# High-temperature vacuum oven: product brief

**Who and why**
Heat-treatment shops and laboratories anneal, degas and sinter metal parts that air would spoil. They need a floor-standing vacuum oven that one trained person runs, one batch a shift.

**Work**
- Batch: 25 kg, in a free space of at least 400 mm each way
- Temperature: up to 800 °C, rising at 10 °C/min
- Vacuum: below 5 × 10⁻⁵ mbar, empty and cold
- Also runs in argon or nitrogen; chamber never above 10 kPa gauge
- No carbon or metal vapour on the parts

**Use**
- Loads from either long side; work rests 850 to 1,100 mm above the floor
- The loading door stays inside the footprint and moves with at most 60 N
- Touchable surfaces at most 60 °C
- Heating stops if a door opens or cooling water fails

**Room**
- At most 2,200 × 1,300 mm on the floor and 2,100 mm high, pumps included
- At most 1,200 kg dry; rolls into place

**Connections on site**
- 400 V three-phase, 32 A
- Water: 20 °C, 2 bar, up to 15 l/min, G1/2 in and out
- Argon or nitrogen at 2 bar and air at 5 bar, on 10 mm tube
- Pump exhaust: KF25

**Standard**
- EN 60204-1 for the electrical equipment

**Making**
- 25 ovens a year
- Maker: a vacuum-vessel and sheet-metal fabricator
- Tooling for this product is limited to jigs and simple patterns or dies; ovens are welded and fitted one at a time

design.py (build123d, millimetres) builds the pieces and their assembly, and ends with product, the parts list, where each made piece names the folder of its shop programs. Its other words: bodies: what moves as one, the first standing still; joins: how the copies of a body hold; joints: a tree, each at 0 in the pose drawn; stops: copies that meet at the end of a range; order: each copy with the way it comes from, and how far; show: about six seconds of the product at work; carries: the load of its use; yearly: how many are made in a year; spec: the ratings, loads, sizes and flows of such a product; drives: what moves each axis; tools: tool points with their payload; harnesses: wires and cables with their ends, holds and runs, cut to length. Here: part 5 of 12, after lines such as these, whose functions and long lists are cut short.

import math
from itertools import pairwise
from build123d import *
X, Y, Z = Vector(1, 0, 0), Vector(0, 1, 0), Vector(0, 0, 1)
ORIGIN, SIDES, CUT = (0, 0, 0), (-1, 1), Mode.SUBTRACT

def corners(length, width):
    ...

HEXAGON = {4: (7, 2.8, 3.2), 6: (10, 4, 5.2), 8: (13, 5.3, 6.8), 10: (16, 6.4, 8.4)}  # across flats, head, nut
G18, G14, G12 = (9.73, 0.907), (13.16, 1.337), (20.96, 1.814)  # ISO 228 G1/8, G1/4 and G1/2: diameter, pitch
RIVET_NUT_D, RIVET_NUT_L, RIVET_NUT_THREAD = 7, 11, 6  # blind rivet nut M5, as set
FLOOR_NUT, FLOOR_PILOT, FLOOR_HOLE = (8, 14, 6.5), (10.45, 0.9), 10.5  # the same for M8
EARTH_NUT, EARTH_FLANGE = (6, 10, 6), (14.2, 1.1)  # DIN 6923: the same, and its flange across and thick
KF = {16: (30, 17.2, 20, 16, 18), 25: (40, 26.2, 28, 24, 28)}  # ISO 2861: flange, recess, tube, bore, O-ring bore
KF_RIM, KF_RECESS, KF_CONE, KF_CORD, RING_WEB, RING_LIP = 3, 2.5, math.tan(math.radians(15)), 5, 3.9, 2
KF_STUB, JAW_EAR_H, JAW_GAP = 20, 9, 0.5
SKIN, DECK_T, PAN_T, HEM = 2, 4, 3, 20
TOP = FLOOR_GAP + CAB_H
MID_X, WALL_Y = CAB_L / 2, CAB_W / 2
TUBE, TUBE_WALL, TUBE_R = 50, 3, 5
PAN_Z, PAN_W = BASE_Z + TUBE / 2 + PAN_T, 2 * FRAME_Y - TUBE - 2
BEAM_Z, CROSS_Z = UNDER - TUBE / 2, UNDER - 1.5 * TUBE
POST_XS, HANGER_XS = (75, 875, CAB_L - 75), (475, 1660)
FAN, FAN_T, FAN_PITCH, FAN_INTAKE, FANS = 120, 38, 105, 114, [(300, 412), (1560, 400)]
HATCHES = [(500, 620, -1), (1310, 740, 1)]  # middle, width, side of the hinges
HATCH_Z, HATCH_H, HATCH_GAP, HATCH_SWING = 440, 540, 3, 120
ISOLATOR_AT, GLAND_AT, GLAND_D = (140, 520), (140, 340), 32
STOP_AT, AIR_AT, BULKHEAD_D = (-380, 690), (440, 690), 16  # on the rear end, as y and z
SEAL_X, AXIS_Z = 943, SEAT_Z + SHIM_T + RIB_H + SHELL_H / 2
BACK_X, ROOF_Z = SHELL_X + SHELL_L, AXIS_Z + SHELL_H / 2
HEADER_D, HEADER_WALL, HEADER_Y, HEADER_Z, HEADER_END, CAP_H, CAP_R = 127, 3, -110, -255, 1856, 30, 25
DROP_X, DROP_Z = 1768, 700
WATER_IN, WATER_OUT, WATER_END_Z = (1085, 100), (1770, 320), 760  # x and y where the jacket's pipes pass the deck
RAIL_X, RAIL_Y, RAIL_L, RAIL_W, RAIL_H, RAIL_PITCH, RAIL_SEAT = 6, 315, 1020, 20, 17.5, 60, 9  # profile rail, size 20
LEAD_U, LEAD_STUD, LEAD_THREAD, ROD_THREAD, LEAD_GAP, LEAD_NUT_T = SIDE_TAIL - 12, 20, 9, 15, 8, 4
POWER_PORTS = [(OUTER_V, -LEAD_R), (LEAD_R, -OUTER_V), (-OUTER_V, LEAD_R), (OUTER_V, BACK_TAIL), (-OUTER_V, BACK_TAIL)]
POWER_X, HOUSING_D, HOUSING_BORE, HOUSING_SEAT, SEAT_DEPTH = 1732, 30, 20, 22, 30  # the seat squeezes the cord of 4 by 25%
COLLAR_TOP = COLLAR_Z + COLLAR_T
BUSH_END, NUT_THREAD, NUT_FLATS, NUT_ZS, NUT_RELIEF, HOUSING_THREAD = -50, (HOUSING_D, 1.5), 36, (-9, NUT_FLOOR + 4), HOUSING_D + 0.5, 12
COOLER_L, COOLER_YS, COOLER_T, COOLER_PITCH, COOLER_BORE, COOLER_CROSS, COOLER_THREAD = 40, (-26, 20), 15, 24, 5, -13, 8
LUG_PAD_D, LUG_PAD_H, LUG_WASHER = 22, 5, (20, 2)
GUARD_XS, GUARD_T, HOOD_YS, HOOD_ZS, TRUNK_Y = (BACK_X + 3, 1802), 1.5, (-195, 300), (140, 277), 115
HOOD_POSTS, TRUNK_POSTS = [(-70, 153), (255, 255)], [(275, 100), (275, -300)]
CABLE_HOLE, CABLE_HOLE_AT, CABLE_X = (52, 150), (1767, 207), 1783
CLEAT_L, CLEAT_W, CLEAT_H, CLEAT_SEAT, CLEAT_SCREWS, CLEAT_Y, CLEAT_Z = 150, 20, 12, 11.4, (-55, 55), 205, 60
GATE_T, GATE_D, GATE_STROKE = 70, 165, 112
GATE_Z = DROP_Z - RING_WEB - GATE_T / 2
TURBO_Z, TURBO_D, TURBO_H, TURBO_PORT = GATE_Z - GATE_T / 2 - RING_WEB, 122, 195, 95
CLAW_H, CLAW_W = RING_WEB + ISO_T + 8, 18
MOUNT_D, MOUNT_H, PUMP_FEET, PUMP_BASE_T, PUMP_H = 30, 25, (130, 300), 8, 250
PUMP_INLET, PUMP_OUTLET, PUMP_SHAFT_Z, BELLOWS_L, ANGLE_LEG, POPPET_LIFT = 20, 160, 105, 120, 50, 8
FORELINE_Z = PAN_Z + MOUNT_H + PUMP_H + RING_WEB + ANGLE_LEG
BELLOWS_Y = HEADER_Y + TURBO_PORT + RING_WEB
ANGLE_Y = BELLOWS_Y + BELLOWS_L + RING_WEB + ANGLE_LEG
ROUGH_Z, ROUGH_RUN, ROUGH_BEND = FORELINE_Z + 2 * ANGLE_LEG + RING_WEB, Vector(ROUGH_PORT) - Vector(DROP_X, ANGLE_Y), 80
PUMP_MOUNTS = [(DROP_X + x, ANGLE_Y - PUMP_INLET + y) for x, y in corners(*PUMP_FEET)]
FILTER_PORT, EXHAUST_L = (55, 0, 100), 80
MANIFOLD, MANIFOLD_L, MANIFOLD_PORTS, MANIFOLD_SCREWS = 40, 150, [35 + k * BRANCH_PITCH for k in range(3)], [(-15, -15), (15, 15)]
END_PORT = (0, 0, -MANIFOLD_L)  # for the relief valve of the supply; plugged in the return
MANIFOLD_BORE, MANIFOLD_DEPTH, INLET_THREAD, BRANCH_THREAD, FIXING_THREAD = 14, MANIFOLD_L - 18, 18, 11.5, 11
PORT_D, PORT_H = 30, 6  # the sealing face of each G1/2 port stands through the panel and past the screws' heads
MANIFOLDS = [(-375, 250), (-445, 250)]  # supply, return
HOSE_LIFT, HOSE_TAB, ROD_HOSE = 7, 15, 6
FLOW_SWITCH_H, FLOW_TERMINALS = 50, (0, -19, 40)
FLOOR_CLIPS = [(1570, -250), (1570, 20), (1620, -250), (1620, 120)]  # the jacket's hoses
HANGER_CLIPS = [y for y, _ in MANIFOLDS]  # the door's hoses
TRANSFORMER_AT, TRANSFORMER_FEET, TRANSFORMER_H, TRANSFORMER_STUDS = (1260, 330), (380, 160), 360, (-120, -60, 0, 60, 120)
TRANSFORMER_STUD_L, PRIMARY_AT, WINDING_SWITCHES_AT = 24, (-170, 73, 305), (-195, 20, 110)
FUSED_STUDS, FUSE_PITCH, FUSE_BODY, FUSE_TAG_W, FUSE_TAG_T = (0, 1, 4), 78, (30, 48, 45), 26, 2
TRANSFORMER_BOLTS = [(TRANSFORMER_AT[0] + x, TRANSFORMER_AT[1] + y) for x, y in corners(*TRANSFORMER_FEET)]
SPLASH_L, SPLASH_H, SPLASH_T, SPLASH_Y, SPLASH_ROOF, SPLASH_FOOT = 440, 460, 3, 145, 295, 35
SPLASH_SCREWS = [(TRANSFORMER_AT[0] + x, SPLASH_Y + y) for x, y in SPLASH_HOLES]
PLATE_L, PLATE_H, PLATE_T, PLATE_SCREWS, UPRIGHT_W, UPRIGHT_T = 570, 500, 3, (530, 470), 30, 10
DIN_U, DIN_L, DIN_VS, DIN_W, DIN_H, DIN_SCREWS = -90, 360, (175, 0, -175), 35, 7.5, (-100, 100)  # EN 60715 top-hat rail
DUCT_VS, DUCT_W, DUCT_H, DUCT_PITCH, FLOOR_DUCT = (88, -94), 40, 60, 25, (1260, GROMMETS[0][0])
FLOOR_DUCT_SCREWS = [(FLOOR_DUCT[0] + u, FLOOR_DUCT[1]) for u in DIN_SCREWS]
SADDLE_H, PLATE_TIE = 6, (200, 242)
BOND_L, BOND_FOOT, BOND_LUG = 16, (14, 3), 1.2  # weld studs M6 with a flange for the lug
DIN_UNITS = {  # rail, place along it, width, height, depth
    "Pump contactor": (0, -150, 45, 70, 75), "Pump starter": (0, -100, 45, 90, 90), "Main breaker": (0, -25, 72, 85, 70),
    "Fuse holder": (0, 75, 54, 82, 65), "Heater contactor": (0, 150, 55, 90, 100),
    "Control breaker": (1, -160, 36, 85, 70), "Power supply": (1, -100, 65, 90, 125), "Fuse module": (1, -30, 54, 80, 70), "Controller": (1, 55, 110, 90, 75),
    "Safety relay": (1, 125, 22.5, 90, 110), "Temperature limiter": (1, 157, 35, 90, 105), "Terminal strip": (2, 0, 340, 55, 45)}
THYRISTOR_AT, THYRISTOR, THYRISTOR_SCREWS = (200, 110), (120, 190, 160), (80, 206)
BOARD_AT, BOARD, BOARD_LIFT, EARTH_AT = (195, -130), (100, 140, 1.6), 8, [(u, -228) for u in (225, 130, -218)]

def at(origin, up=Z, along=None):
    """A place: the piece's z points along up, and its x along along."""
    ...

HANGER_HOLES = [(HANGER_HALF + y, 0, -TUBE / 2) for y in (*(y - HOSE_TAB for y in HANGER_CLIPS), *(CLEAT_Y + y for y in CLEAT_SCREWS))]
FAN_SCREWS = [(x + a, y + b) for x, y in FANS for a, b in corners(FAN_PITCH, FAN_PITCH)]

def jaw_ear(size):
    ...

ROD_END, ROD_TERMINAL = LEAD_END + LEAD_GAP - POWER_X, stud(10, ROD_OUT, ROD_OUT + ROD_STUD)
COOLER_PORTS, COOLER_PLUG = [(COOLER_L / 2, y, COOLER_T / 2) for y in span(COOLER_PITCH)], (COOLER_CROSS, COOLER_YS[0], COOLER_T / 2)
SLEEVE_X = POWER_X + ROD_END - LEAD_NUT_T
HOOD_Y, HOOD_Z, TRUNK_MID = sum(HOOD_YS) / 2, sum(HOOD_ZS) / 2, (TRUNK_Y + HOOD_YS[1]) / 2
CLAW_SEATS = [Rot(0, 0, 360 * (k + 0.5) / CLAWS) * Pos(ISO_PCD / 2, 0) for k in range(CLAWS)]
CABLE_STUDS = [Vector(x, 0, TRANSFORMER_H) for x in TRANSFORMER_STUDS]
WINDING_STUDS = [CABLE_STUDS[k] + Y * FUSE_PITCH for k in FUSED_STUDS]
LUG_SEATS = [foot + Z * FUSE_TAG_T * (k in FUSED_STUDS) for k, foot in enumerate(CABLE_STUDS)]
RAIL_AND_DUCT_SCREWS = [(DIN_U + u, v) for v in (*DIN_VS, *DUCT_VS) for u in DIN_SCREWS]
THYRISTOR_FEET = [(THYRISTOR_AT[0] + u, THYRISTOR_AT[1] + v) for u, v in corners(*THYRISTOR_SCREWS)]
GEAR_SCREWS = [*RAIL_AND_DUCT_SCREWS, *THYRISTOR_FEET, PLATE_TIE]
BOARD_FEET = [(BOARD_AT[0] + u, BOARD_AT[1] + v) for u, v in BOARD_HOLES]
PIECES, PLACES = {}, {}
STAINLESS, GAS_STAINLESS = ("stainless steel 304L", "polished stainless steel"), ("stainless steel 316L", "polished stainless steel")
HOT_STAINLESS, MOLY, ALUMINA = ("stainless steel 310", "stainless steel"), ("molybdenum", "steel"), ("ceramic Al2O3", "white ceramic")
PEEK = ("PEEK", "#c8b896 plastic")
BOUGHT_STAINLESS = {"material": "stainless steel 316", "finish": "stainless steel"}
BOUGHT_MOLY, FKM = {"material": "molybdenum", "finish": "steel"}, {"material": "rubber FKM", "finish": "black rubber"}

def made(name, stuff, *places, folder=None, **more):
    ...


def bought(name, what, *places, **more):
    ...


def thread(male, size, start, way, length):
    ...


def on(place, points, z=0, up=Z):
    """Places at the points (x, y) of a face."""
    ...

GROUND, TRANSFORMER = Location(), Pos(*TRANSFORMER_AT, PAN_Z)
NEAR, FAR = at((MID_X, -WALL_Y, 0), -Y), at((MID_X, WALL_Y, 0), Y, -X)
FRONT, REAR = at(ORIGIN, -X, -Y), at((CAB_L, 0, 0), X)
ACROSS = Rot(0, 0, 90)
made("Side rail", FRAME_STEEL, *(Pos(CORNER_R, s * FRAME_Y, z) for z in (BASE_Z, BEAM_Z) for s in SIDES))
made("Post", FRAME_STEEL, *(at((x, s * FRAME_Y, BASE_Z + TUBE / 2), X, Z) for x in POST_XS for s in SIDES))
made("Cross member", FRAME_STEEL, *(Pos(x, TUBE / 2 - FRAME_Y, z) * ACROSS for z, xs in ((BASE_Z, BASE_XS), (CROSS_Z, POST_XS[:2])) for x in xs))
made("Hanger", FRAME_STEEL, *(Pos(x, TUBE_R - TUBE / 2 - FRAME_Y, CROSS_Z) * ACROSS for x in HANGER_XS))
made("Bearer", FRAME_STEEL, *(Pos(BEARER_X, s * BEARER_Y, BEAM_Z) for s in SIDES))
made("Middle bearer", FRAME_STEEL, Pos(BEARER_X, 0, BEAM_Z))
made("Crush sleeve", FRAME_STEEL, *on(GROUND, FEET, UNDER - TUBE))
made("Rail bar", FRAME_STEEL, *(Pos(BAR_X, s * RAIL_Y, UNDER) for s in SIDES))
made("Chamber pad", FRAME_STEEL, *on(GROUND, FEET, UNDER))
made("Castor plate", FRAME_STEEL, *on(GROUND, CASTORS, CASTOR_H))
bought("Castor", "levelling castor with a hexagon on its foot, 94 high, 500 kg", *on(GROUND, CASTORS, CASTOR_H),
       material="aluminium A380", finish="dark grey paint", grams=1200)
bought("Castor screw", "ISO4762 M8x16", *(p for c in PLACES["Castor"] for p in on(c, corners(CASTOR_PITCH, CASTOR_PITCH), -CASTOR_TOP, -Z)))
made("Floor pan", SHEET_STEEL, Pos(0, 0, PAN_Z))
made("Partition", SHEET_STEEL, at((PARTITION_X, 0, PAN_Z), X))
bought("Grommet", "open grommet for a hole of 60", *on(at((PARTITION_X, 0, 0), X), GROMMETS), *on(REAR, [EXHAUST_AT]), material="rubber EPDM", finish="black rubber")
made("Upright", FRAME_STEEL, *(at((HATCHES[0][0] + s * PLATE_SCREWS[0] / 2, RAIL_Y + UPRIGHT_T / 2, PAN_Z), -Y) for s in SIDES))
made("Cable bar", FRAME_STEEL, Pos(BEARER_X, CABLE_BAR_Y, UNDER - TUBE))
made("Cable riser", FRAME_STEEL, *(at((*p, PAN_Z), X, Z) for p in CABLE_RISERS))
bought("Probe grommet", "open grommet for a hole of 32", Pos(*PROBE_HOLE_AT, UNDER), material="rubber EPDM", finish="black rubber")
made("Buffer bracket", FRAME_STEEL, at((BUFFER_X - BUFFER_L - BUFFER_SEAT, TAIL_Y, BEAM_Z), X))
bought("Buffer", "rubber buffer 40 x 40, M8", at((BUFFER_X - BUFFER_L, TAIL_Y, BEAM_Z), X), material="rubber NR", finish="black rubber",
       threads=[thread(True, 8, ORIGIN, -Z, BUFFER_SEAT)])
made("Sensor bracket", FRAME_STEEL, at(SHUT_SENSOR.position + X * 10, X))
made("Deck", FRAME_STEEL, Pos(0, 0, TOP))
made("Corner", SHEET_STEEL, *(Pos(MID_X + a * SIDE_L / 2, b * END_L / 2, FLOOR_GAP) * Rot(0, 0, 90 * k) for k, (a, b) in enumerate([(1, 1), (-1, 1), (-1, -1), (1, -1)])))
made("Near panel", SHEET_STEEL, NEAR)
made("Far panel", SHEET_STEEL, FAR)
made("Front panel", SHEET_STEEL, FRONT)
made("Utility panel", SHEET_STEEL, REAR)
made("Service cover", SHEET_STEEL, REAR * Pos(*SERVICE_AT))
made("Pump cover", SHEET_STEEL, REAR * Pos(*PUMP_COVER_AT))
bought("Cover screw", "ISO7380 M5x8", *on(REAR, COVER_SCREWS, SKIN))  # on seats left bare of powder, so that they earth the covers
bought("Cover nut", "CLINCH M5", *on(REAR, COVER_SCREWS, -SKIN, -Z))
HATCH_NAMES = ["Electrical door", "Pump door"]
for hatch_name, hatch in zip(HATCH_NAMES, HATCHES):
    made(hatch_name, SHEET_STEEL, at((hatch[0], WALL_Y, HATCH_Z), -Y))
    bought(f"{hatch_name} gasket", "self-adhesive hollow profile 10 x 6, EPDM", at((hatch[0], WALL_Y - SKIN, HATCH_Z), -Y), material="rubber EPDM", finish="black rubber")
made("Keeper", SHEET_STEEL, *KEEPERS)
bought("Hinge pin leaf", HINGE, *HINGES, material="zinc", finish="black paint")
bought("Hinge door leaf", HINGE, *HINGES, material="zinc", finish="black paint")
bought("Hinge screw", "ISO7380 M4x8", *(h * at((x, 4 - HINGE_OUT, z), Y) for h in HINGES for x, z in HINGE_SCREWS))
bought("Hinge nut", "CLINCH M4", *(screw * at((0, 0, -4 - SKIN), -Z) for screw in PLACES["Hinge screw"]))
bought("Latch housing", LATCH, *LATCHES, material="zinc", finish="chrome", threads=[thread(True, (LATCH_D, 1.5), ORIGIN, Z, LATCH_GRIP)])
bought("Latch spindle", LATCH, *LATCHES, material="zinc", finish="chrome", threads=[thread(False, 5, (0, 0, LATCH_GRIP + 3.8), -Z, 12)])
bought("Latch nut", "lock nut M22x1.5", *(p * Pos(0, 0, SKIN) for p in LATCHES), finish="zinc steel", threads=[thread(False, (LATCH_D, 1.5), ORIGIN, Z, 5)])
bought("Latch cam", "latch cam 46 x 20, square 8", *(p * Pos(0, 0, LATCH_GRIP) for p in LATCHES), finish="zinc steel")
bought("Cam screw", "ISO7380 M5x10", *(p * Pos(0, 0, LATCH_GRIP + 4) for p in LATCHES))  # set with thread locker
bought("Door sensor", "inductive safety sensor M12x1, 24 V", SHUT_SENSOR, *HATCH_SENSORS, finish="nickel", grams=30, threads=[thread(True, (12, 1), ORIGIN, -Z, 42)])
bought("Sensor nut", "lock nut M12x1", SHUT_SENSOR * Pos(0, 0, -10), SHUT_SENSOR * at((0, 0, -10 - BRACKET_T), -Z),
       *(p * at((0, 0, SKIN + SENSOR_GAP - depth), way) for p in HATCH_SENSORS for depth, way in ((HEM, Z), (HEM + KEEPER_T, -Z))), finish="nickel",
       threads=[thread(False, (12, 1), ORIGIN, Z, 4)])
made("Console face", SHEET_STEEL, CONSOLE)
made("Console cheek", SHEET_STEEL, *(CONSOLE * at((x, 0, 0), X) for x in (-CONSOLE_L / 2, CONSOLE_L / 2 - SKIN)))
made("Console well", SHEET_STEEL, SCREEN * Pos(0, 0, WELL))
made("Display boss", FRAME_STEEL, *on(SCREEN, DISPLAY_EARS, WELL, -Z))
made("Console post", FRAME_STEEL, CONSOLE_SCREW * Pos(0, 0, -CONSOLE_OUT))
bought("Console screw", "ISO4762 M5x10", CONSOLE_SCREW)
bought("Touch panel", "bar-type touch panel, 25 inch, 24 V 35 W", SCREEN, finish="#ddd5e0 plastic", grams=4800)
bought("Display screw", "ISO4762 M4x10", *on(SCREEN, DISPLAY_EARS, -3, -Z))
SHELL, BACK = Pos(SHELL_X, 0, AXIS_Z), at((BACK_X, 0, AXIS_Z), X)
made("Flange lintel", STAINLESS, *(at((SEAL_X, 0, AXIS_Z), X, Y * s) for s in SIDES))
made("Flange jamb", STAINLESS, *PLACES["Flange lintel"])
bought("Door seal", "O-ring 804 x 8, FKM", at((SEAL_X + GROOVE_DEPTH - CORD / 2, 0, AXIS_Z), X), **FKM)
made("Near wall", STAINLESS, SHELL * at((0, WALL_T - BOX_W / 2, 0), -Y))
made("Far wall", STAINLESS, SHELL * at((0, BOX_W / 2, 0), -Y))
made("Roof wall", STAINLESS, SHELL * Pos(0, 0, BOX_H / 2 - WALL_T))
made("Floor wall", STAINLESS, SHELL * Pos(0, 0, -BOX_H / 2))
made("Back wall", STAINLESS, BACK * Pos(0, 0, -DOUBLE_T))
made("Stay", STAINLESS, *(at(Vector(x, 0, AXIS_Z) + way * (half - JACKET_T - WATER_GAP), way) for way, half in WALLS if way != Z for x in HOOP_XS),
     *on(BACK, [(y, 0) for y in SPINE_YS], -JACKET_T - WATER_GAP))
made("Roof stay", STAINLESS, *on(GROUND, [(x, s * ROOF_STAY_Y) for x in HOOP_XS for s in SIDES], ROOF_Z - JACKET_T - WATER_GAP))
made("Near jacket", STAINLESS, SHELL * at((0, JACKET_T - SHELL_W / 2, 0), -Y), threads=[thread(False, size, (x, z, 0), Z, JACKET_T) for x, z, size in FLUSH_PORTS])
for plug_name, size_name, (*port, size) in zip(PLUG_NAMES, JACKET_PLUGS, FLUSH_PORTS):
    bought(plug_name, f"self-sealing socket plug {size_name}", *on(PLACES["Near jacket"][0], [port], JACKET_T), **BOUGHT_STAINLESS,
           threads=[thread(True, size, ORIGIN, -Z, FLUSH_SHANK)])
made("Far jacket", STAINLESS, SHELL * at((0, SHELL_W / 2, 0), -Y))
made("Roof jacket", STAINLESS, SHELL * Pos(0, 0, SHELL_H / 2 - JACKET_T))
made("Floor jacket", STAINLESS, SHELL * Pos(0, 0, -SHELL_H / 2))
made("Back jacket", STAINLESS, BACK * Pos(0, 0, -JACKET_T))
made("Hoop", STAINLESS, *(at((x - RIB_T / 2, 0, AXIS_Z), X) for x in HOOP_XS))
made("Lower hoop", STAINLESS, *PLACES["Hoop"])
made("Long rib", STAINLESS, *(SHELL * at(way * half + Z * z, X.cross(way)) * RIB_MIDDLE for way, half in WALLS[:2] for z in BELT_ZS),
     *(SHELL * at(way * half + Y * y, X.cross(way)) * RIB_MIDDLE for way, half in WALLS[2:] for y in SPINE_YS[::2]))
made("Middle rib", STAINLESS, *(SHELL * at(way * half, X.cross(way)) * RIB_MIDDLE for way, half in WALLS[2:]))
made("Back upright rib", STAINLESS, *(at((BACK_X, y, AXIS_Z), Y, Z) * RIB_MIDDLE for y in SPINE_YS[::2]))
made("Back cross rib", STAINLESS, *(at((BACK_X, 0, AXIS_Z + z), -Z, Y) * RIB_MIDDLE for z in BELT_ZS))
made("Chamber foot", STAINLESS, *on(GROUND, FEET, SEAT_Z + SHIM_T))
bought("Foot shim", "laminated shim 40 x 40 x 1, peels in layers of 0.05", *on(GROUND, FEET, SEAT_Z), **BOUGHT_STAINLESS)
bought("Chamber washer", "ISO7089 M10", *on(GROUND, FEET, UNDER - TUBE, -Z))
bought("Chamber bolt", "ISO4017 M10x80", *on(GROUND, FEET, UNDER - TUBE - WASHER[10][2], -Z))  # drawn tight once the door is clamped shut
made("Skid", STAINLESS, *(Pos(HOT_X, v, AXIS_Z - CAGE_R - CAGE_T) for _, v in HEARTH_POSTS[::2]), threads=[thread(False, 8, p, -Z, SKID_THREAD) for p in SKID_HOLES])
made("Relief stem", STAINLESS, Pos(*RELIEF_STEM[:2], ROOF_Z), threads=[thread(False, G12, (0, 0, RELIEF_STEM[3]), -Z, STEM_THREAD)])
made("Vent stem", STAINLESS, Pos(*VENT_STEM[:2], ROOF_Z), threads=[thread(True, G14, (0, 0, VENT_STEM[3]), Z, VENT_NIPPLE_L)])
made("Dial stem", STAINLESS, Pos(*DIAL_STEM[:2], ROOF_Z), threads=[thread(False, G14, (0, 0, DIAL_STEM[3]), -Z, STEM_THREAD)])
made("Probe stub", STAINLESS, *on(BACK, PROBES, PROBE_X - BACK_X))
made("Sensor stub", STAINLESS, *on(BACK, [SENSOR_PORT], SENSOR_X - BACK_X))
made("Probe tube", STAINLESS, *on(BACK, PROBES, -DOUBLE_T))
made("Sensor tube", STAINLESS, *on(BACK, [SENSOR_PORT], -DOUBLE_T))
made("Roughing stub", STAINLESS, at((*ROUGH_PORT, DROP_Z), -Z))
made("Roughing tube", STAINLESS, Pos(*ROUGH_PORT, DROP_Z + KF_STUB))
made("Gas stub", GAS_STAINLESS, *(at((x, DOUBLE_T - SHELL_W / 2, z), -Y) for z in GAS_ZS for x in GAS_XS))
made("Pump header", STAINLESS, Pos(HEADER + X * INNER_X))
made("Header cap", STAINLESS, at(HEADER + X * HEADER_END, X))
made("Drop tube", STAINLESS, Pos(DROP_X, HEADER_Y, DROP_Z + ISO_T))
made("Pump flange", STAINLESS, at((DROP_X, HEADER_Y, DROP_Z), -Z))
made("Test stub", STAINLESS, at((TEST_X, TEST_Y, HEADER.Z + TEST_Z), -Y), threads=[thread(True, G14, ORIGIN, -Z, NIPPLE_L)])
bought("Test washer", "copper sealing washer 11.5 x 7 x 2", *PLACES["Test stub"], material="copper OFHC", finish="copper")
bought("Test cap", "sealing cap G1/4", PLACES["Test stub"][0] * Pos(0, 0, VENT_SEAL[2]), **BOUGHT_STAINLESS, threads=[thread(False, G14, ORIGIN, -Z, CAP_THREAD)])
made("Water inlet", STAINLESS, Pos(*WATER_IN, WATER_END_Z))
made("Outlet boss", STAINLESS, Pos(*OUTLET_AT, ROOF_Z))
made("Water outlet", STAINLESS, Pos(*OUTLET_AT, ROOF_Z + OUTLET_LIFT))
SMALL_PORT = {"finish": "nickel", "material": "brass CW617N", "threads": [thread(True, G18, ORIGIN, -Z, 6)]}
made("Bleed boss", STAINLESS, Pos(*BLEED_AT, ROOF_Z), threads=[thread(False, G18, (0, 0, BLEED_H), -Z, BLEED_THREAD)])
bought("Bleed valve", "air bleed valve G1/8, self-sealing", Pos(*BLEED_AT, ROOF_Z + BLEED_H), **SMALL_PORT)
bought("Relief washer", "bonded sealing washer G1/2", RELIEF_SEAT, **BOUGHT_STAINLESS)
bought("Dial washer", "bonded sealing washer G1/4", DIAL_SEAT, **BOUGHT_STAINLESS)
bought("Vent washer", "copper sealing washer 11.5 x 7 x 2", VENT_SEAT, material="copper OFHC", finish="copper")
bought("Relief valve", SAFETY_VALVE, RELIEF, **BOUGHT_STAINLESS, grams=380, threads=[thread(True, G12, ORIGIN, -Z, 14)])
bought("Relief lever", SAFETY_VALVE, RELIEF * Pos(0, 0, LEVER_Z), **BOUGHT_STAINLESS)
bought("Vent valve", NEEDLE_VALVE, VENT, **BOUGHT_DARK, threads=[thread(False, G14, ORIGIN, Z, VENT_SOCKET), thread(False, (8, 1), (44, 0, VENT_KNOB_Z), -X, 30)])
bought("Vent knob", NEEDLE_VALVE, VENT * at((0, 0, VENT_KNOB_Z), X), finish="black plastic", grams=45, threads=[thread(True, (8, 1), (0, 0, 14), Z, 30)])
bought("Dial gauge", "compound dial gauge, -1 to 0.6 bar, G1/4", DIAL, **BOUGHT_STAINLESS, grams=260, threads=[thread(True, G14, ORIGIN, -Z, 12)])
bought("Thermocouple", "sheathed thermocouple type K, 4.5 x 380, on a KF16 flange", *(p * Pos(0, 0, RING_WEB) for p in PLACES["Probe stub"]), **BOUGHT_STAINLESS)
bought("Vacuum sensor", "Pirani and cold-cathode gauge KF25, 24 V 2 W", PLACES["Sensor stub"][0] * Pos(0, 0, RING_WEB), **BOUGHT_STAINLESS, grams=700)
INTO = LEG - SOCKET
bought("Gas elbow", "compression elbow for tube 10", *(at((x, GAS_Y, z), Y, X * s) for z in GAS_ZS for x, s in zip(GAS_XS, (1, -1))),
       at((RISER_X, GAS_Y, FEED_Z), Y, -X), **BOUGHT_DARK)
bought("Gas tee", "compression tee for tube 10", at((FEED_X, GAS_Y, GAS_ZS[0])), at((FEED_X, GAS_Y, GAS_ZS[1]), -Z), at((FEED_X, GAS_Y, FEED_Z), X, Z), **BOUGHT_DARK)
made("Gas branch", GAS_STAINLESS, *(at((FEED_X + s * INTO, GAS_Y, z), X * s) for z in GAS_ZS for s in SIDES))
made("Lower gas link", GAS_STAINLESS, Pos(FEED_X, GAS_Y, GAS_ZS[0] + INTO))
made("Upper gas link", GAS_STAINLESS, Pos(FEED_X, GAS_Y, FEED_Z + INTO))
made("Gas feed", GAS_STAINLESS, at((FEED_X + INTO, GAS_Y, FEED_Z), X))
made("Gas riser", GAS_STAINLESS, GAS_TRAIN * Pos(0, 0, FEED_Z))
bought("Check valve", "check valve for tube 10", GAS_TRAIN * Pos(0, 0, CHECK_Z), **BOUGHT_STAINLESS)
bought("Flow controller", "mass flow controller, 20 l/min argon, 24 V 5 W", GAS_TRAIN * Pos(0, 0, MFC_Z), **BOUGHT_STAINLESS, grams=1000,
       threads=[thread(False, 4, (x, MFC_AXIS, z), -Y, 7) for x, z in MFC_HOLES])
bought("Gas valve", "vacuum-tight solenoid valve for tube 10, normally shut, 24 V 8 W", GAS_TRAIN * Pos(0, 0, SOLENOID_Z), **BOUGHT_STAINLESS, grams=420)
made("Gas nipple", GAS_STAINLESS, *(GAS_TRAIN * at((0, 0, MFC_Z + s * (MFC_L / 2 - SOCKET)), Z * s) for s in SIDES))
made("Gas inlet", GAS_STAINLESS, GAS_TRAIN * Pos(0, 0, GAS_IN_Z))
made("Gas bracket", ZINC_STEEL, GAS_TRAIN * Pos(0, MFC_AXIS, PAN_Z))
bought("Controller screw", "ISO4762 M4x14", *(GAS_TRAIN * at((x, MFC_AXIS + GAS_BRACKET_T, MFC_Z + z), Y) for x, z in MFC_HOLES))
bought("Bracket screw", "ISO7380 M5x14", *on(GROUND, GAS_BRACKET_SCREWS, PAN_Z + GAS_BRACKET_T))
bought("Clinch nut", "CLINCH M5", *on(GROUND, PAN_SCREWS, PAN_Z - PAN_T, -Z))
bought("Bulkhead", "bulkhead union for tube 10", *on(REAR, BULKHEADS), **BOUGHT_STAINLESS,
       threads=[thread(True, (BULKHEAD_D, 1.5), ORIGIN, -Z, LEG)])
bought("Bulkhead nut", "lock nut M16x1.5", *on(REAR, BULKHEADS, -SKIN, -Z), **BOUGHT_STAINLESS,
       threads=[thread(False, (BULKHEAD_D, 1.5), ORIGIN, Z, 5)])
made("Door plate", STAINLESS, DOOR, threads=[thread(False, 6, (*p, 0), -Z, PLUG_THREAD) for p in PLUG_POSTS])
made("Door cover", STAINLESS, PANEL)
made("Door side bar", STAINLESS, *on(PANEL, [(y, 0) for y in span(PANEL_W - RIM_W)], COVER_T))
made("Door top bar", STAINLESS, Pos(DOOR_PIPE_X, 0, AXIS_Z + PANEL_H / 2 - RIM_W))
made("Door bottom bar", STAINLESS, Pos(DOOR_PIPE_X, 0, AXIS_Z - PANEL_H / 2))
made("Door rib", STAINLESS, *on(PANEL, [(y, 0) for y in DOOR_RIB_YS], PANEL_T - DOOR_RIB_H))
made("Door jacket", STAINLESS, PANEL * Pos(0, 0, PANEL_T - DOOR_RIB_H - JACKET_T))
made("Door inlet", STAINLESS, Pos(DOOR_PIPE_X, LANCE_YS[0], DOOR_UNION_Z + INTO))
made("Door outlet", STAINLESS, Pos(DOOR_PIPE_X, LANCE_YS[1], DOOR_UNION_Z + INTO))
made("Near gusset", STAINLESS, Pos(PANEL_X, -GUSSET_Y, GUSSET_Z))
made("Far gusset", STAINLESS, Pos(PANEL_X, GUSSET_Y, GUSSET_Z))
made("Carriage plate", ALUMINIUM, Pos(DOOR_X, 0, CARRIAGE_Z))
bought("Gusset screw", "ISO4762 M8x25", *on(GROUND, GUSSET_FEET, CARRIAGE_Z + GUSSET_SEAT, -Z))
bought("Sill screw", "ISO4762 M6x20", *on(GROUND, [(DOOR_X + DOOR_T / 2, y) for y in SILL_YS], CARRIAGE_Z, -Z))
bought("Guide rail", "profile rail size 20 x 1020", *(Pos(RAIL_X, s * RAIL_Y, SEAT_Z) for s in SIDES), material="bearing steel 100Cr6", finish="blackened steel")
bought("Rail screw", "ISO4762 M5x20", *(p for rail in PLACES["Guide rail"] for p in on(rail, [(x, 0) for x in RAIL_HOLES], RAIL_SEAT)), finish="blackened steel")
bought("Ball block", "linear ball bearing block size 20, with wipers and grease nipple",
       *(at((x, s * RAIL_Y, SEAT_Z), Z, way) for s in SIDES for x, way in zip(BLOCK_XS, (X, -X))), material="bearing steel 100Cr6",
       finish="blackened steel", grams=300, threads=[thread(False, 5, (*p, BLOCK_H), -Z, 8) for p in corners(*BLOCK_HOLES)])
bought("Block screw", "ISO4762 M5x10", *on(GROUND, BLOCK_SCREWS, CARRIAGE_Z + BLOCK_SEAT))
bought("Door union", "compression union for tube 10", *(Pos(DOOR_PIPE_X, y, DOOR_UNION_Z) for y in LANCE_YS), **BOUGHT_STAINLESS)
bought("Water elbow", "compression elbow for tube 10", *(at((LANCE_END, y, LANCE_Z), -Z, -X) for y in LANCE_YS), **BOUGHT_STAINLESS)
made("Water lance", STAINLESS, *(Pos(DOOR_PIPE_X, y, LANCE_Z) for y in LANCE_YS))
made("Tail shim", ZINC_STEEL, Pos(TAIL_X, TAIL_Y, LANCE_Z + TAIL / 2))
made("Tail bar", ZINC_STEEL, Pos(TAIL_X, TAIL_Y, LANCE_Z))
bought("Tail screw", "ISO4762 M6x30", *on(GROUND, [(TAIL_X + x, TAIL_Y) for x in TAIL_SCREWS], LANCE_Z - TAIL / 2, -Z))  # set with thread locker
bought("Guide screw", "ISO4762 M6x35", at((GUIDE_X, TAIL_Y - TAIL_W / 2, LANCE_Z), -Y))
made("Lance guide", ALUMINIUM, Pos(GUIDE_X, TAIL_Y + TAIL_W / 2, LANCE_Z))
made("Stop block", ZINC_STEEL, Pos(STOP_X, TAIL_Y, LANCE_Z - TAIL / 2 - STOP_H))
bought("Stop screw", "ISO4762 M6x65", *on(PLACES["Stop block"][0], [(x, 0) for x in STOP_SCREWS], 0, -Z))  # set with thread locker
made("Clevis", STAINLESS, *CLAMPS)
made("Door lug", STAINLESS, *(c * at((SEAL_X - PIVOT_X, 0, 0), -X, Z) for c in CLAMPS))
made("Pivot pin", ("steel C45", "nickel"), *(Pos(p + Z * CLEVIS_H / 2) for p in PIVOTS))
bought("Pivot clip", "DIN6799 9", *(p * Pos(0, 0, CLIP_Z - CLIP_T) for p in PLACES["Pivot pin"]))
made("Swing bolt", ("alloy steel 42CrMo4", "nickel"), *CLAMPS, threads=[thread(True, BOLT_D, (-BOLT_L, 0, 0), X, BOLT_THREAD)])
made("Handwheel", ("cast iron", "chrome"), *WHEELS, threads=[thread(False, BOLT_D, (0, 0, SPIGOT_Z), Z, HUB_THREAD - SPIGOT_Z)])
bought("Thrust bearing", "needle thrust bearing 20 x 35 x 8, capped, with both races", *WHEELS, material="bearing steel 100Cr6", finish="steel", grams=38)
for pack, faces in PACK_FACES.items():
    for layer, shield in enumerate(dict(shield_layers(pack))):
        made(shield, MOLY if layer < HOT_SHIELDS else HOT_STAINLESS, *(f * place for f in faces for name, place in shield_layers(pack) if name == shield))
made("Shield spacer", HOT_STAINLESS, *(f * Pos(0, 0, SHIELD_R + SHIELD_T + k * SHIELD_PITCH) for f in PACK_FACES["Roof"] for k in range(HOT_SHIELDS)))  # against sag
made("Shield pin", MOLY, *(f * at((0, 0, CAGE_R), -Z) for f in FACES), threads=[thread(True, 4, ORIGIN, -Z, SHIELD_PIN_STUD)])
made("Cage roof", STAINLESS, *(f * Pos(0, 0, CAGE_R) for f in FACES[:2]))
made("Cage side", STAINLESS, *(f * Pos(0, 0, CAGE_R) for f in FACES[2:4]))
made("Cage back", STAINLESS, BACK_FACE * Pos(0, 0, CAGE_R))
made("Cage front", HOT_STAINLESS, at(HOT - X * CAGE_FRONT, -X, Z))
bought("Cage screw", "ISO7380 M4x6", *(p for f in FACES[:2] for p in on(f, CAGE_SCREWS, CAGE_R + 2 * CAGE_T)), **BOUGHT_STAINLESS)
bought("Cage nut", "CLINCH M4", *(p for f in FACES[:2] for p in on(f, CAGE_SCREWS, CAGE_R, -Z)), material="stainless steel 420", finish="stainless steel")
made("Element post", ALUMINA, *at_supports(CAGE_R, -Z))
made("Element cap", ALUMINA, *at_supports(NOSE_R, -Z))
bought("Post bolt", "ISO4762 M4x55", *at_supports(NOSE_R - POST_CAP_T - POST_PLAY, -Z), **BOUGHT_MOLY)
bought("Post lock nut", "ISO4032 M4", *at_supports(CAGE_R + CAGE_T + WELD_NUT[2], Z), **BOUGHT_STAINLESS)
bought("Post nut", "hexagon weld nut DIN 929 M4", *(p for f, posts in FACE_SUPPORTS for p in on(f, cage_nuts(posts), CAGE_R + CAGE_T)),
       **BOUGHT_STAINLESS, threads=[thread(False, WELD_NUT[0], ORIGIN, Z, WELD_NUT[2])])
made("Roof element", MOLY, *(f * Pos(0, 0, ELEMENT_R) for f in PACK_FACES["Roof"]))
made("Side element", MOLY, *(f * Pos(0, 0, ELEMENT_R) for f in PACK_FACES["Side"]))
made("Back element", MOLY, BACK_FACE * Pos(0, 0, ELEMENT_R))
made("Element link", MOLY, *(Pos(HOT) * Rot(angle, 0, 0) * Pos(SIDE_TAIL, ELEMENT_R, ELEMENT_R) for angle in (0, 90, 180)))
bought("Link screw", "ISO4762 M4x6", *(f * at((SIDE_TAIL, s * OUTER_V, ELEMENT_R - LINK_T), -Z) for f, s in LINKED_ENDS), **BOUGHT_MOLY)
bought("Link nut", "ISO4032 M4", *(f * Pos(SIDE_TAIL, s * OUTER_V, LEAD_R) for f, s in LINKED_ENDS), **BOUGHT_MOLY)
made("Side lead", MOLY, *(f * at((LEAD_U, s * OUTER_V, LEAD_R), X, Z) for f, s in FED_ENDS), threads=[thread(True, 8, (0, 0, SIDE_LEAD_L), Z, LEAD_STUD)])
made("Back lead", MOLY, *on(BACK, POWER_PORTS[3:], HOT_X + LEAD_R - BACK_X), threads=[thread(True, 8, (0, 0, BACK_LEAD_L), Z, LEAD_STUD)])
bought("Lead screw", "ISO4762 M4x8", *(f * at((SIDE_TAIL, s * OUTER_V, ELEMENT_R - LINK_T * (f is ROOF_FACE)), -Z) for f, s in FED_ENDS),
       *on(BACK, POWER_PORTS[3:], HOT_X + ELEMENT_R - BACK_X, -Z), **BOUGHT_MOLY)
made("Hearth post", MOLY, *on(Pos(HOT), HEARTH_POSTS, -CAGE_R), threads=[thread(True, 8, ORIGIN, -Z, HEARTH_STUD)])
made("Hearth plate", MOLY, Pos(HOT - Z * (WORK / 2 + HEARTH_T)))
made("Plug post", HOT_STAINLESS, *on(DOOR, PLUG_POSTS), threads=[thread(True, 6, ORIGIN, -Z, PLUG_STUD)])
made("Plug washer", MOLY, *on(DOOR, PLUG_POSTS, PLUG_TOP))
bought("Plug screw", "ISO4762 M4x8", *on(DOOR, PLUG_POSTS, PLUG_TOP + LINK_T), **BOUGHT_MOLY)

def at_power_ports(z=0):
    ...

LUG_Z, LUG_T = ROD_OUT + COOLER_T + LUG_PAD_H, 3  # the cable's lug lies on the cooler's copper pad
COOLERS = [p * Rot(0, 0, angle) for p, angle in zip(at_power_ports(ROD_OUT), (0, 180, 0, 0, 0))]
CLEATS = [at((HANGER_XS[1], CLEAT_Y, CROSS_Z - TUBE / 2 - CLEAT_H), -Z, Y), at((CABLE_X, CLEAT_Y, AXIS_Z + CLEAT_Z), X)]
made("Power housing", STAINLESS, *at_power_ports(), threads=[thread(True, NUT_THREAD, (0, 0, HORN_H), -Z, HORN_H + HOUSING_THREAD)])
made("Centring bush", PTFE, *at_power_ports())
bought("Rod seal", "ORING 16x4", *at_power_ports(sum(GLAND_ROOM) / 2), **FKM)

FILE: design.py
made("Pressure ring", PEEK, *at_power_ports())
made("Collar ring", PEEK, *at_power_ports())
made("Coupling nut", ("brass C360", "brass"), *at_power_ports(), threads=[thread(False, NUT_THREAD, (0, 0, NUT_ZS[0]), Z, COLLAR_TOP - NUT_ZS[0])])
made("Power rod", ("copper OFHC", "copper"), *at_power_ports(), threads=[thread(False, 8, (0, 0, ROD_END), Z, ROD_THREAD)])
made("Rod cooler", ("copper", "copper"), *COOLERS,
     threads=[thread(False, 10, ORIGIN, Z, COOLER_T + LUG_PAD_H), *(thread(False, G18, p, -X, COOLER_THREAD) for p in COOLER_PORTS),
              thread(False, 6, COOLER_PLUG, Y, COOLER_THREAD)])
bought("Cooler plug", "ISO4026 M6x6", *(c * at(COOLER_PLUG, -Y) for c in COOLERS), **BOUGHT_STAINLESS)  # set with thread sealant
bought("Cooler fitting", "push-in fitting G1/8 for hose 6", *(c * at(p, X) for c in COOLERS for p in COOLER_PORTS), **SMALL_PORT)
# On the bench, each lead is turned in its rod until it lies true to the flats of the collar, and is then locked
bought("Lead nut", "ISO4035 M8", *on(BACK, POWER_PORTS, POWER_X + ROD_END - BACK_X, -Z), material="copper", finish="copper")
made("Side sleeve", ALUMINA, *on(BACK, POWER_PORTS[:3], SLEEVE_X - BACK_X, -Z))
made("Back sleeve", ALUMINA, *on(BACK, POWER_PORTS[3:], SLEEVE_X - BACK_X, -Z))
bought("Lug nut", "brass nut M10 with a captive conical spring washer", *at_power_ports(LUG_Z + LUG_T),
       *(TRANSFORMER * Pos(seat + Z * LUG_T) for seat in LUG_SEATS), *(TRANSFORMER * Pos(foot + Z * FUSE_TAG_T) for foot in WINDING_STUDS),
       material="brass CW617N", finish="brass", threads=[thread(False, 10, ORIGIN, Z, LUG_WASHER[1] + HEXAGON[10][2])])
made("Guard post", STAINLESS, *on(BACK, HOOD_POSTS + TRUNK_POSTS))
made("Cleat post", STAINLESS, *on(BACK, [(CLEAT_Y + y, CLEAT_Z) for y in CLEAT_SCREWS]))
made("Cable cleat", ("phenolic laminate", "brown plastic"), *(c * Rot(angle, 0, 0) for c in CLEATS for angle in (0, 180)))
bought("Cleat screw", "ISO4762 M5x35", *(p for c in CLEATS for p in on(c, [(x, 0) for x in CLEAT_SCREWS], CLEAT_H)))
made("Terminal hood", STAINLESS, at((GUARD_XS[1], HOOD_Y, AXIS_Z + HOOD_Z), -X, -Y))
made("Cable trunk", STAINLESS, at((GUARD_XS[1], TRUNK_MID, TOP), -X, -Y))
bought("Guard screw", "ISO7380 M5x10", *on(BACK, HOOD_POSTS + TRUNK_POSTS, GUARD_XS[1] - BACK_X))
bought("Deck grommet", "edge grommet for an opening of 52 x 150", Pos(*CABLE_HOLE_AT, TOP), material="rubber EPDM", finish="black rubber")

# ---------------------------------------------------------------- pump set
GATE, TURBO, ROUGH_WAY = Pos(DROP_X, HEADER_Y, GATE_Z), Pos(DROP_X, HEADER_Y, TURBO_Z), ROUGH_RUN.normalized()
FORELINE, ROUGHING = at((DROP_X, ANGLE_Y, FORELINE_Z), Y, -X), at((DROP_X, ANGLE_Y, ROUGH_Z), -ROUGH_WAY, ROUGH_WAY.cross(Z))
GATE_FACES = [GATE * at((0, 0, s * GATE_T / 2), Z * s) for s in (1, -1)]
PUMP = Pos(DROP_X, ANGLE_Y - PUMP_INLET, PAN_Z + MOUNT_H)
GATE_VALVE = "gate valve ISO-F 100 with air cylinder, spring to shut, pilot 24 V 2 W"
TURBO_PUMP = "turbomolecular pump ISO-K 100, 300 l/s, water-cooled, with motor and drive unit 24 V 180 W"
ANGLE_VALVE = "angle valve KF25 with solenoid actuator, normally shut, 24 V 10 W"
TEE_VALVE = "tee valve KF25 with solenoid actuator, branch normally shut, 24 V 10 W"
VANE_PUMP = "two-stage rotary vane pump, 16 m3/h, with motor 400 V 550 W"
bought("Gate valve", GATE_VALVE, GATE, **BOUGHT_STAINLESS, grams=9000,
       threads=[thread(False, 8, seat.position + Z * s * GATE_T / 2, Z * -s, 14) for s in SIDES for seat in CLAW_SEATS])
bought("Gate", GATE_VALVE, GATE, **BOUGHT_STAINLESS, grams=1000)
ISO_RINGS = [f * Pos(0, 0, RING_WEB / 2) for f in GATE_FACES]
bought("Iso ring", "centring ring ISO-K 100", ISO_RINGS[0], **BOUGHT_STAINLESS)
bought("Screen ring", "centring ring ISO-K 100 with splinter screen", ISO_RINGS[1], **BOUGHT_STAINLESS)
bought("Iso seal", "O-ring 105 x 5.3, FKM", *ISO_RINGS, **FKM)
bought("Claw", "single claw clamp ISO-K, M8", *(f * seat for f in GATE_FACES for seat in CLAW_SEATS), finish="zinc steel")
bought("Claw bolt", "ISO4762 M8x35", *(p * Pos(0, 0, CLAW_H) for p in PLACES["Claw"]))
bought("Turbo pump", TURBO_PUMP, TURBO, **BOUGHT_STAINLESS, grams=5800)
bought("Turbo rotor", TURBO_PUMP, TURBO, material="aluminium 2618", finish="aluminium", grams=900)
bought("Foreline bellows", "corrugated hose KF25 x 120", at((DROP_X, BELLOWS_Y, FORELINE_Z), Y), **BOUGHT_STAINLESS, grams=140)
bought("Foreline valve", TEE_VALVE, FORELINE, material="aluminium 6061-T6", finish="aluminium", grams=1150)
bought("Foreline poppet", TEE_VALVE, FORELINE, **BOUGHT_STAINLESS, grams=70)
bought("Roughing valve", ANGLE_VALVE, ROUGHING, material="aluminium 6061-T6", finish="aluminium", grams=1100)
bought("Roughing poppet", ANGLE_VALVE, ROUGHING, **BOUGHT_STAINLESS, grams=70)
bought("Roughing hose", "corrugated hose KF25 x 200", at(ROUGHING.position + ROUGH_WAY * (ANGLE_LEG + RING_WEB), Z, ROUGH_WAY), **BOUGHT_STAINLESS, flexible=True)
bought("Backing pump", VANE_PUMP, PUMP, material="aluminium A380", finish="aluminium", grams=26500)
bought("Pump shaft", VANE_PUMP, PUMP * at((0, 0, PUMP_SHAFT_Z), -Y), finish="steel", grams=480)
bought("Mist filter", "oil mist filter KF25", PUMP * Pos(0, PUMP_OUTLET, PUMP_H + RING_WEB), material="aluminium A380", finish="aluminium", grams=700)
FILTER_OUTLET = PLACES["Mist filter"][0] * at(FILTER_PORT, X)
bought("Exhaust pipe", "straight nipple KF25 x 80", FILTER_OUTLET * Pos(0, 0, RING_WEB + EXHAUST_L), **BOUGHT_STAINLESS)
bought("Pump mount", "rubber mount 30 x 25, M8 stud and nut", *on(GROUND, PUMP_MOUNTS, PAN_Z), material="rubber NR", finish="black rubber",
       threads=[thread(True, 8, ORIGIN, -Z, 14), thread(False, 8, (0, 0, MOUNT_H), -Z, 10)])
bought("Pump screw", "ISO4762 M8x16", *on(PUMP, corners(*PUMP_FEET), PUMP_BASE_T))  # set with thread locker
bought("Floor nut", "hexagon weld nut DIN 929 M8", *on(GROUND, PUMP_MOUNTS + TRANSFORMER_BOLTS, PAN_Z - PAN_T, -Z), material="cold-heading steel C10C", finish="steel",
       threads=[thread(False, 8, (0, 0, -FLOOR_PILOT[1]), Z, FLOOR_NUT[2] + FLOOR_PILOT[1])])

# Small-flange joints: each place lies on the face of the flange that is there first
KF_JOINTS = {16: [p * ACROSS for p in PLACES["Probe stub"]],
             25: [PLACES["Sensor stub"][0] * ACROSS, *(at((DROP_X, y, FORELINE_Z), Y, Z) for y in (HEADER_Y + TURBO_PORT, BELLOWS_Y + BELLOWS_L)),
                  *(PUMP * Pos(0, y, PUMP_H) * ACROSS for y in (PUMP_INLET, PUMP_OUTLET)), FILTER_OUTLET,
                  FORELINE * at(Y * ANGLE_LEG, Y) * ACROSS, ROUGHING * at(Z * -ANGLE_LEG, -Z) * ACROSS, PLACES["Roughing stub"][0]]}
for size, faces in KF_JOINTS.items():
    middles = [f * Pos(0, 0, RING_WEB / 2) for f in faces]
    bought(f"KF{size} ring", f"centring ring KF{size}", *middles, **BOUGHT_STAINLESS)
    bought(f"KF{size} seal", f"ORING {KF[size][4]}x{KF_CORD}", *middles, **FKM)
    bought(f"KF{size} jaw", f"jaw of a two-bolt clamp KF{size}", *(m * Rot(0, 0, a) for m in middles for a in (0, 180)), material="aluminium 6061-T6", finish="aluminium",
           threads=[thread(False, 5, (-jaw_ear(size), JAW_GAP, 0), Y, JAW_EAR_H - JAW_GAP)])
    bought(f"KF{size} screw", "ISO4762 M5x20", *(jaw * at((jaw_ear(size), JAW_EAR_H, 0), Y) for jaw in PLACES[f"KF{size} jaw"]))

# ---------------------------------------------------------------- cooling water
made("Water manifold", ("brass C360", "brass"), *on(REAR, MANIFOLDS, -SKIN),
     threads=[thread(False, G12, (0, 0, PORT_H), -Z, INLET_THREAD), thread(False, G14, END_PORT, Z, BRANCH_THREAD),
              *(thread(False, G14, (0, MANIFOLD / 2, -z), -Y, BRANCH_THREAD) for z in MANIFOLD_PORTS)])
SUPPLY_PORTS, RETURN_PORTS = ([m * at((0, MANIFOLD / 2, -z), Y, Z) for z in MANIFOLD_PORTS] for m in PLACES["Water manifold"])
SUPPLY_END, RETURN_END = (m * at(END_PORT, -Z) for m in PLACES["Water manifold"])
PORT_THREAD = {"finish": "nickel", "material": "brass CW617N", "threads": [thread(True, G14, ORIGIN, -Z, 9)]}
bought("Manifold screw", "ISO7380 M5x10", *on(REAR, [(y + a, z + b) for y, z in MANIFOLDS for a, b in MANIFOLD_SCREWS]))
bought("Water relief", "in-line relief valve G1/4, 2.5 bar, with push-in end for hose 10", SUPPLY_END, **PORT_THREAD)
bought("Rod valve", "mini ball valve G1/4 with push-in end for hose 6", SUPPLY_PORTS[0], **PORT_THREAD)
bought("Branch valve", "mini ball valve G1/4 with push-in end for hose 10", *SUPPLY_PORTS[1:], **PORT_THREAD)
# Each return has its own switch, set to two thirds of that branch's flow: turbo pump and rods 1 l/min, door 4, jacket 5
bought("Flow switch", "in-line flow switch G1/4 with reed contact, 0.5 to 5 l/min, 24 V", *RETURN_PORTS, material="brass CW617N", finish="nickel", grams=150,
       threads=[*PORT_THREAD["threads"], thread(False, G14, (0, 0, FLOW_SWITCH_H), -Z, BRANCH_THREAD)])
RETURN_INLETS = [p * Pos(0, 0, FLOW_SWITCH_H) for p in PLACES["Flow switch"]]
bought("Port plug", "self-sealing screw plug G1/4", RETURN_END, **PORT_THREAD)
bought("Rod fitting", "push-in fitting G1/4 for hose 6", RETURN_INLETS[0], **PORT_THREAD)
bought("Hose fitting", "push-in fitting G1/4 for hose 10", *RETURN_INLETS[1:], **PORT_THREAD)
bought("Water union", "compression union for tube 10", *on(GROUND, [WATER_IN, WATER_OUT], WATER_END_Z - INTO), **BOUGHT_STAINLESS)
bought("Hose clip", "cushioned P-clip 10", *on(GROUND, FLOOR_CLIPS, PAN_Z), *(at((HANGER_XS[1], y, CROSS_Z - TUBE / 2), -Z, -Y) for y in HANGER_CLIPS),
       finish="zinc steel")
bought("Clip screw", "ISO7380 M5x8", *(clip * Pos(HOSE_TAB, 0, 1.6) for clip in PLACES["Hose clip"][:len(FLOOR_CLIPS)]))
bought("Hanger screw", "ISO7380 M5x12", *(clip * Pos(HOSE_TAB, 0, 1.6) for clip in PLACES["Hose clip"][len(FLOOR_CLIPS):]))
bought("Rivet nut", "blind rivet nut M5, knurled, with a flush head", *(PLACES["Hanger"][1] * Pos(p) for p in HANGER_HOLES), finish="zinc steel", set=True,
       threads=[thread(False, 5, (0, 0, RIVET_NUT_L), -Z, RIVET_NUT_THREAD)])

# ---------------------------------------------------------------- electrics
PLATE = at((HATCHES[0][0], RAIL_Y + UPRIGHT_T / 2 + PLATE_T, HATCH_Z), Y, -X)
DIN_RATINGS = {
    "Main breaker": ("circuit breaker, 4 poles, 400 V 32 A", 480), "Control breaker": ("circuit breaker, 2 poles, 230 V 6 A", 240),
    "Pump starter": ("motor protection switch 400 V 1.6 A, with auxiliary contact", 300),
    "Pump contactor": ("contactor, 4 poles and mirror contact, 400 V 9 A, coil 24 V", 320),
    "Fuse holder": ("fuse holder, 3 poles, with semiconductor fuses 25 A", 220), "Heater contactor": ("contactor with mirror contact, 400 V 40 A, coil 24 V", 850),
    "Power supply": ("power supply 230 V to 24 V 480 W", 1100), "Controller": ("programmable controller with thermocouple inputs, 24 V 12 W", 480),
    "Temperature limiter": ("safety temperature limiter type K, 24 V 3 W", 260), "Safety relay": ("emergency stop relay with monitored reset, 24 V 2 W", 190),
    "Fuse module": ("fuse module 24 V, four ways of 10, 4, 3.15 and 2 A", 140),
    "Terminal strip": ("strip of 55 feed-through, thermocouple and earth terminals, with two plug-in bridges", 700)}
bought("Transformer", "three-phase furnace transformer 12.5 kVA, 400 V to 32, 32 and 16 V, insulation class H, with a thermal switch of 160 C in each coil", TRANSFORMER,
       finish="dark grey paint", grams=95000, threads=[thread(True, 10, foot, Z, TRANSFORMER_STUD_L) for foot in CABLE_STUDS + WINDING_STUDS])
bought("Secondary fuse", "full-range fuse link gS 160 A with bolted tags, DIN 43653 size 00", *(TRANSFORMER * Pos(foot - Y * FUSE_PITCH / 2) for foot in WINDING_STUDS),
       finish="white ceramic", grams=150)
bought("Transformer bolt", "ISO4017 M8x20", *on(GROUND, TRANSFORMER_BOLTS, PAN_Z + 5))  # set with thread locker
made("Splash guard", ("aluminium 5052-H32", "aluminium"), Pos(TRANSFORMER_AT[0], SPLASH_Y, PAN_Z))
bought("Splash screw", "ISO7380 M5x10", *on(GROUND, SPLASH_SCREWS, PAN_Z + SPLASH_T))
made("Mounting plate", ("galvanised steel DX51D", "zinc steel"), PLATE * Pos(0, 0, -PLATE_T))
bought("Plate screw", "ISO4762 M6x12", *on(PLATE, corners(*PLATE_SCREWS)))
bought("Din rail", "top-hat rail 35 x 7.5 x 360", *on(PLATE, [(DIN_U, v) for v in DIN_VS]), finish="zinc steel")
bought("Wire duct", "slotted wiring duct 40 x 60 x 360", *on(PLATE, [(DIN_U, v) for v in DUCT_VS]), Pos(*FLOOR_DUCT, PAN_Z), material="PVC", finish="grey plastic")
bought("Duct cover", "snap-on cover for duct 40 x 360", *(p * Pos(0, 0, DUCT_H) for p in PLACES["Wire duct"]), material="PVC", finish="grey plastic")
bought("Gear screw", "ISO7380 M5x8", *on(PLATE, RAIL_AND_DUCT_SCREWS, 1), *on(PLATE, THYRISTOR_FEET, 3), *on(PLATE, [PLATE_TIE], 1.6))
bought("Plate nut", "CLINCH M5", *on(PLATE, GEAR_SCREWS, -PLATE_T, -Z))
bought("Tie mount", "screw-fixed saddle for cable ties", PLATE * Pos(*PLATE_TIE) * Rot(0, 0, 90) * Pos(-HOSE_TAB, 0), material="PA6", finish="black plastic")
bought("Duct screw", "ISO7380 M5x6", *on(GROUND, FLOOR_DUCT_SCREWS, PAN_Z + 1))
for unit, (rail, along, *_) in DIN_UNITS.items():
    bought(unit, DIN_RATINGS[unit][0], PLATE * Pos(DIN_U + along, DIN_VS[rail], DIN_H), material="PA6 V0", finish="light grey plastic", grams=DIN_RATINGS[unit][1])
# Cold molybdenum has a seventh of its hot resistance, so the unit limits the current
bought("Thyristor unit", "three-phase thyristor power controller 400 V 40 A, phase angle, with current limit and enable input", *on(PLATE, [THYRISTOR_AT]),
       finish="black paint", grams=3200)
made("Interlock board", ("FR4", "green plastic"), *on(PLATE, [BOARD_AT], BOARD_LIFT))
bought("Board spacer", "hexagon spacer M3 x 8, male and female", *on(PLATE, BOARD_FEET), finish="brass",
       threads=[thread(True, 3, ORIGIN, -Z, 5), thread(False, 3, (0, 0, BOARD_LIFT), -Z, 6)])
bought("Board screw", "ISO4762 M3x6", *on(PLATE, BOARD_FEET, BOARD_LIFT + BOARD[2]))
bought("Earth stud", "ISO4017 M6x20", *on(PLATE, EARTH_AT, -PLATE_T, -Z))
SERRATED_NUT, SERRATED_WORDS = "serrated flange lock nut M6", {"finish": "zinc steel", "threads": [thread(False, EARTH_NUT[0], ORIGIN, Z, EARTH_NUT[2])]}
bought("Earth nut", SERRATED_NUT, *on(PLATE, EARTH_AT), **SERRATED_WORDS)
BONDS = [  # the piece that each stud is welded to, and its place
    *(("Floor pan-1", Pos(x, y, PAN_Z)) for x, y in ((410, 440), (1000, 330), (200, 420), (1660, 420))),
    *((f"{name}-1", at((x + side * (width / 2 - 70), WALL_Y - SKIN, HATCH_Z - 110), -Y)) for name, (x, width, side) in zip(HATCH_NAMES, HATCHES)),
    ("Deck-1", Pos(BACK_X + 90, 70, TOP)), ("Back jacket-1", BACK * Pos(70, -290))]
bought("Bonding stud", "flanged weld stud M6 x 16", *(place for _, place in BONDS), material="stainless steel 304", finish="stainless steel",
       threads=[thread(True, 6, (0, 0, BOND_L), -Z, BOND_L - BOND_FOOT[1])])
bought("Bonding nut", SERRATED_NUT, *(place * Pos(0, 0, BOND_FOOT[1] + BOND_LUG) for _, place in BONDS), *on(PLATE, EARTH_AT, EARTH_NUT[2] + BOND_LUG), **SERRATED_WORDS)
AXIAL_FAN, ISOLATOR, STOP_SWITCH = "fan 120 x 38 with motor and guard, 24 V 6 W", "rotary isolator, 4 poles, 400 V 40 A", "emergency stop switch, latching, two break contacts"
bought("Fan", AXIAL_FAN, *on(GROUND, FANS, PAN_Z), material="PBT-GF30 V0", finish="black plastic", grams=220)
bought("Fan rotor", AXIAL_FAN, *PLACES["Fan"], material="PBT-GF30 V0", finish="black plastic", grams=90)
bought("Fan screw", "ISO4762 M4x45", *on(GROUND, FAN_SCREWS, PAN_Z + FAN_T))  # set with thread locker
bought("Fan nut", "CLINCH M4", *on(GROUND, FAN_SCREWS, PAN_Z - PAN_T, -Z))
SWITCHES = [FAR * Pos(MID_X - ISOLATOR_AT[0], ISOLATOR_AT[1]), REAR * Pos(*STOP_AT)]
bought("Isolator", ISOLATOR, SWITCHES[0], finish="yellow plastic", grams=260)
bought("Isolator knob", ISOLATOR, SWITCHES[0], finish="red plastic", grams=25)
bought("Stop switch", STOP_SWITCH, SWITCHES[1], finish="yellow plastic", grams=90)
bought("Stop button", STOP_SWITCH, SWITCHES[1], finish="red plastic", grams=20)
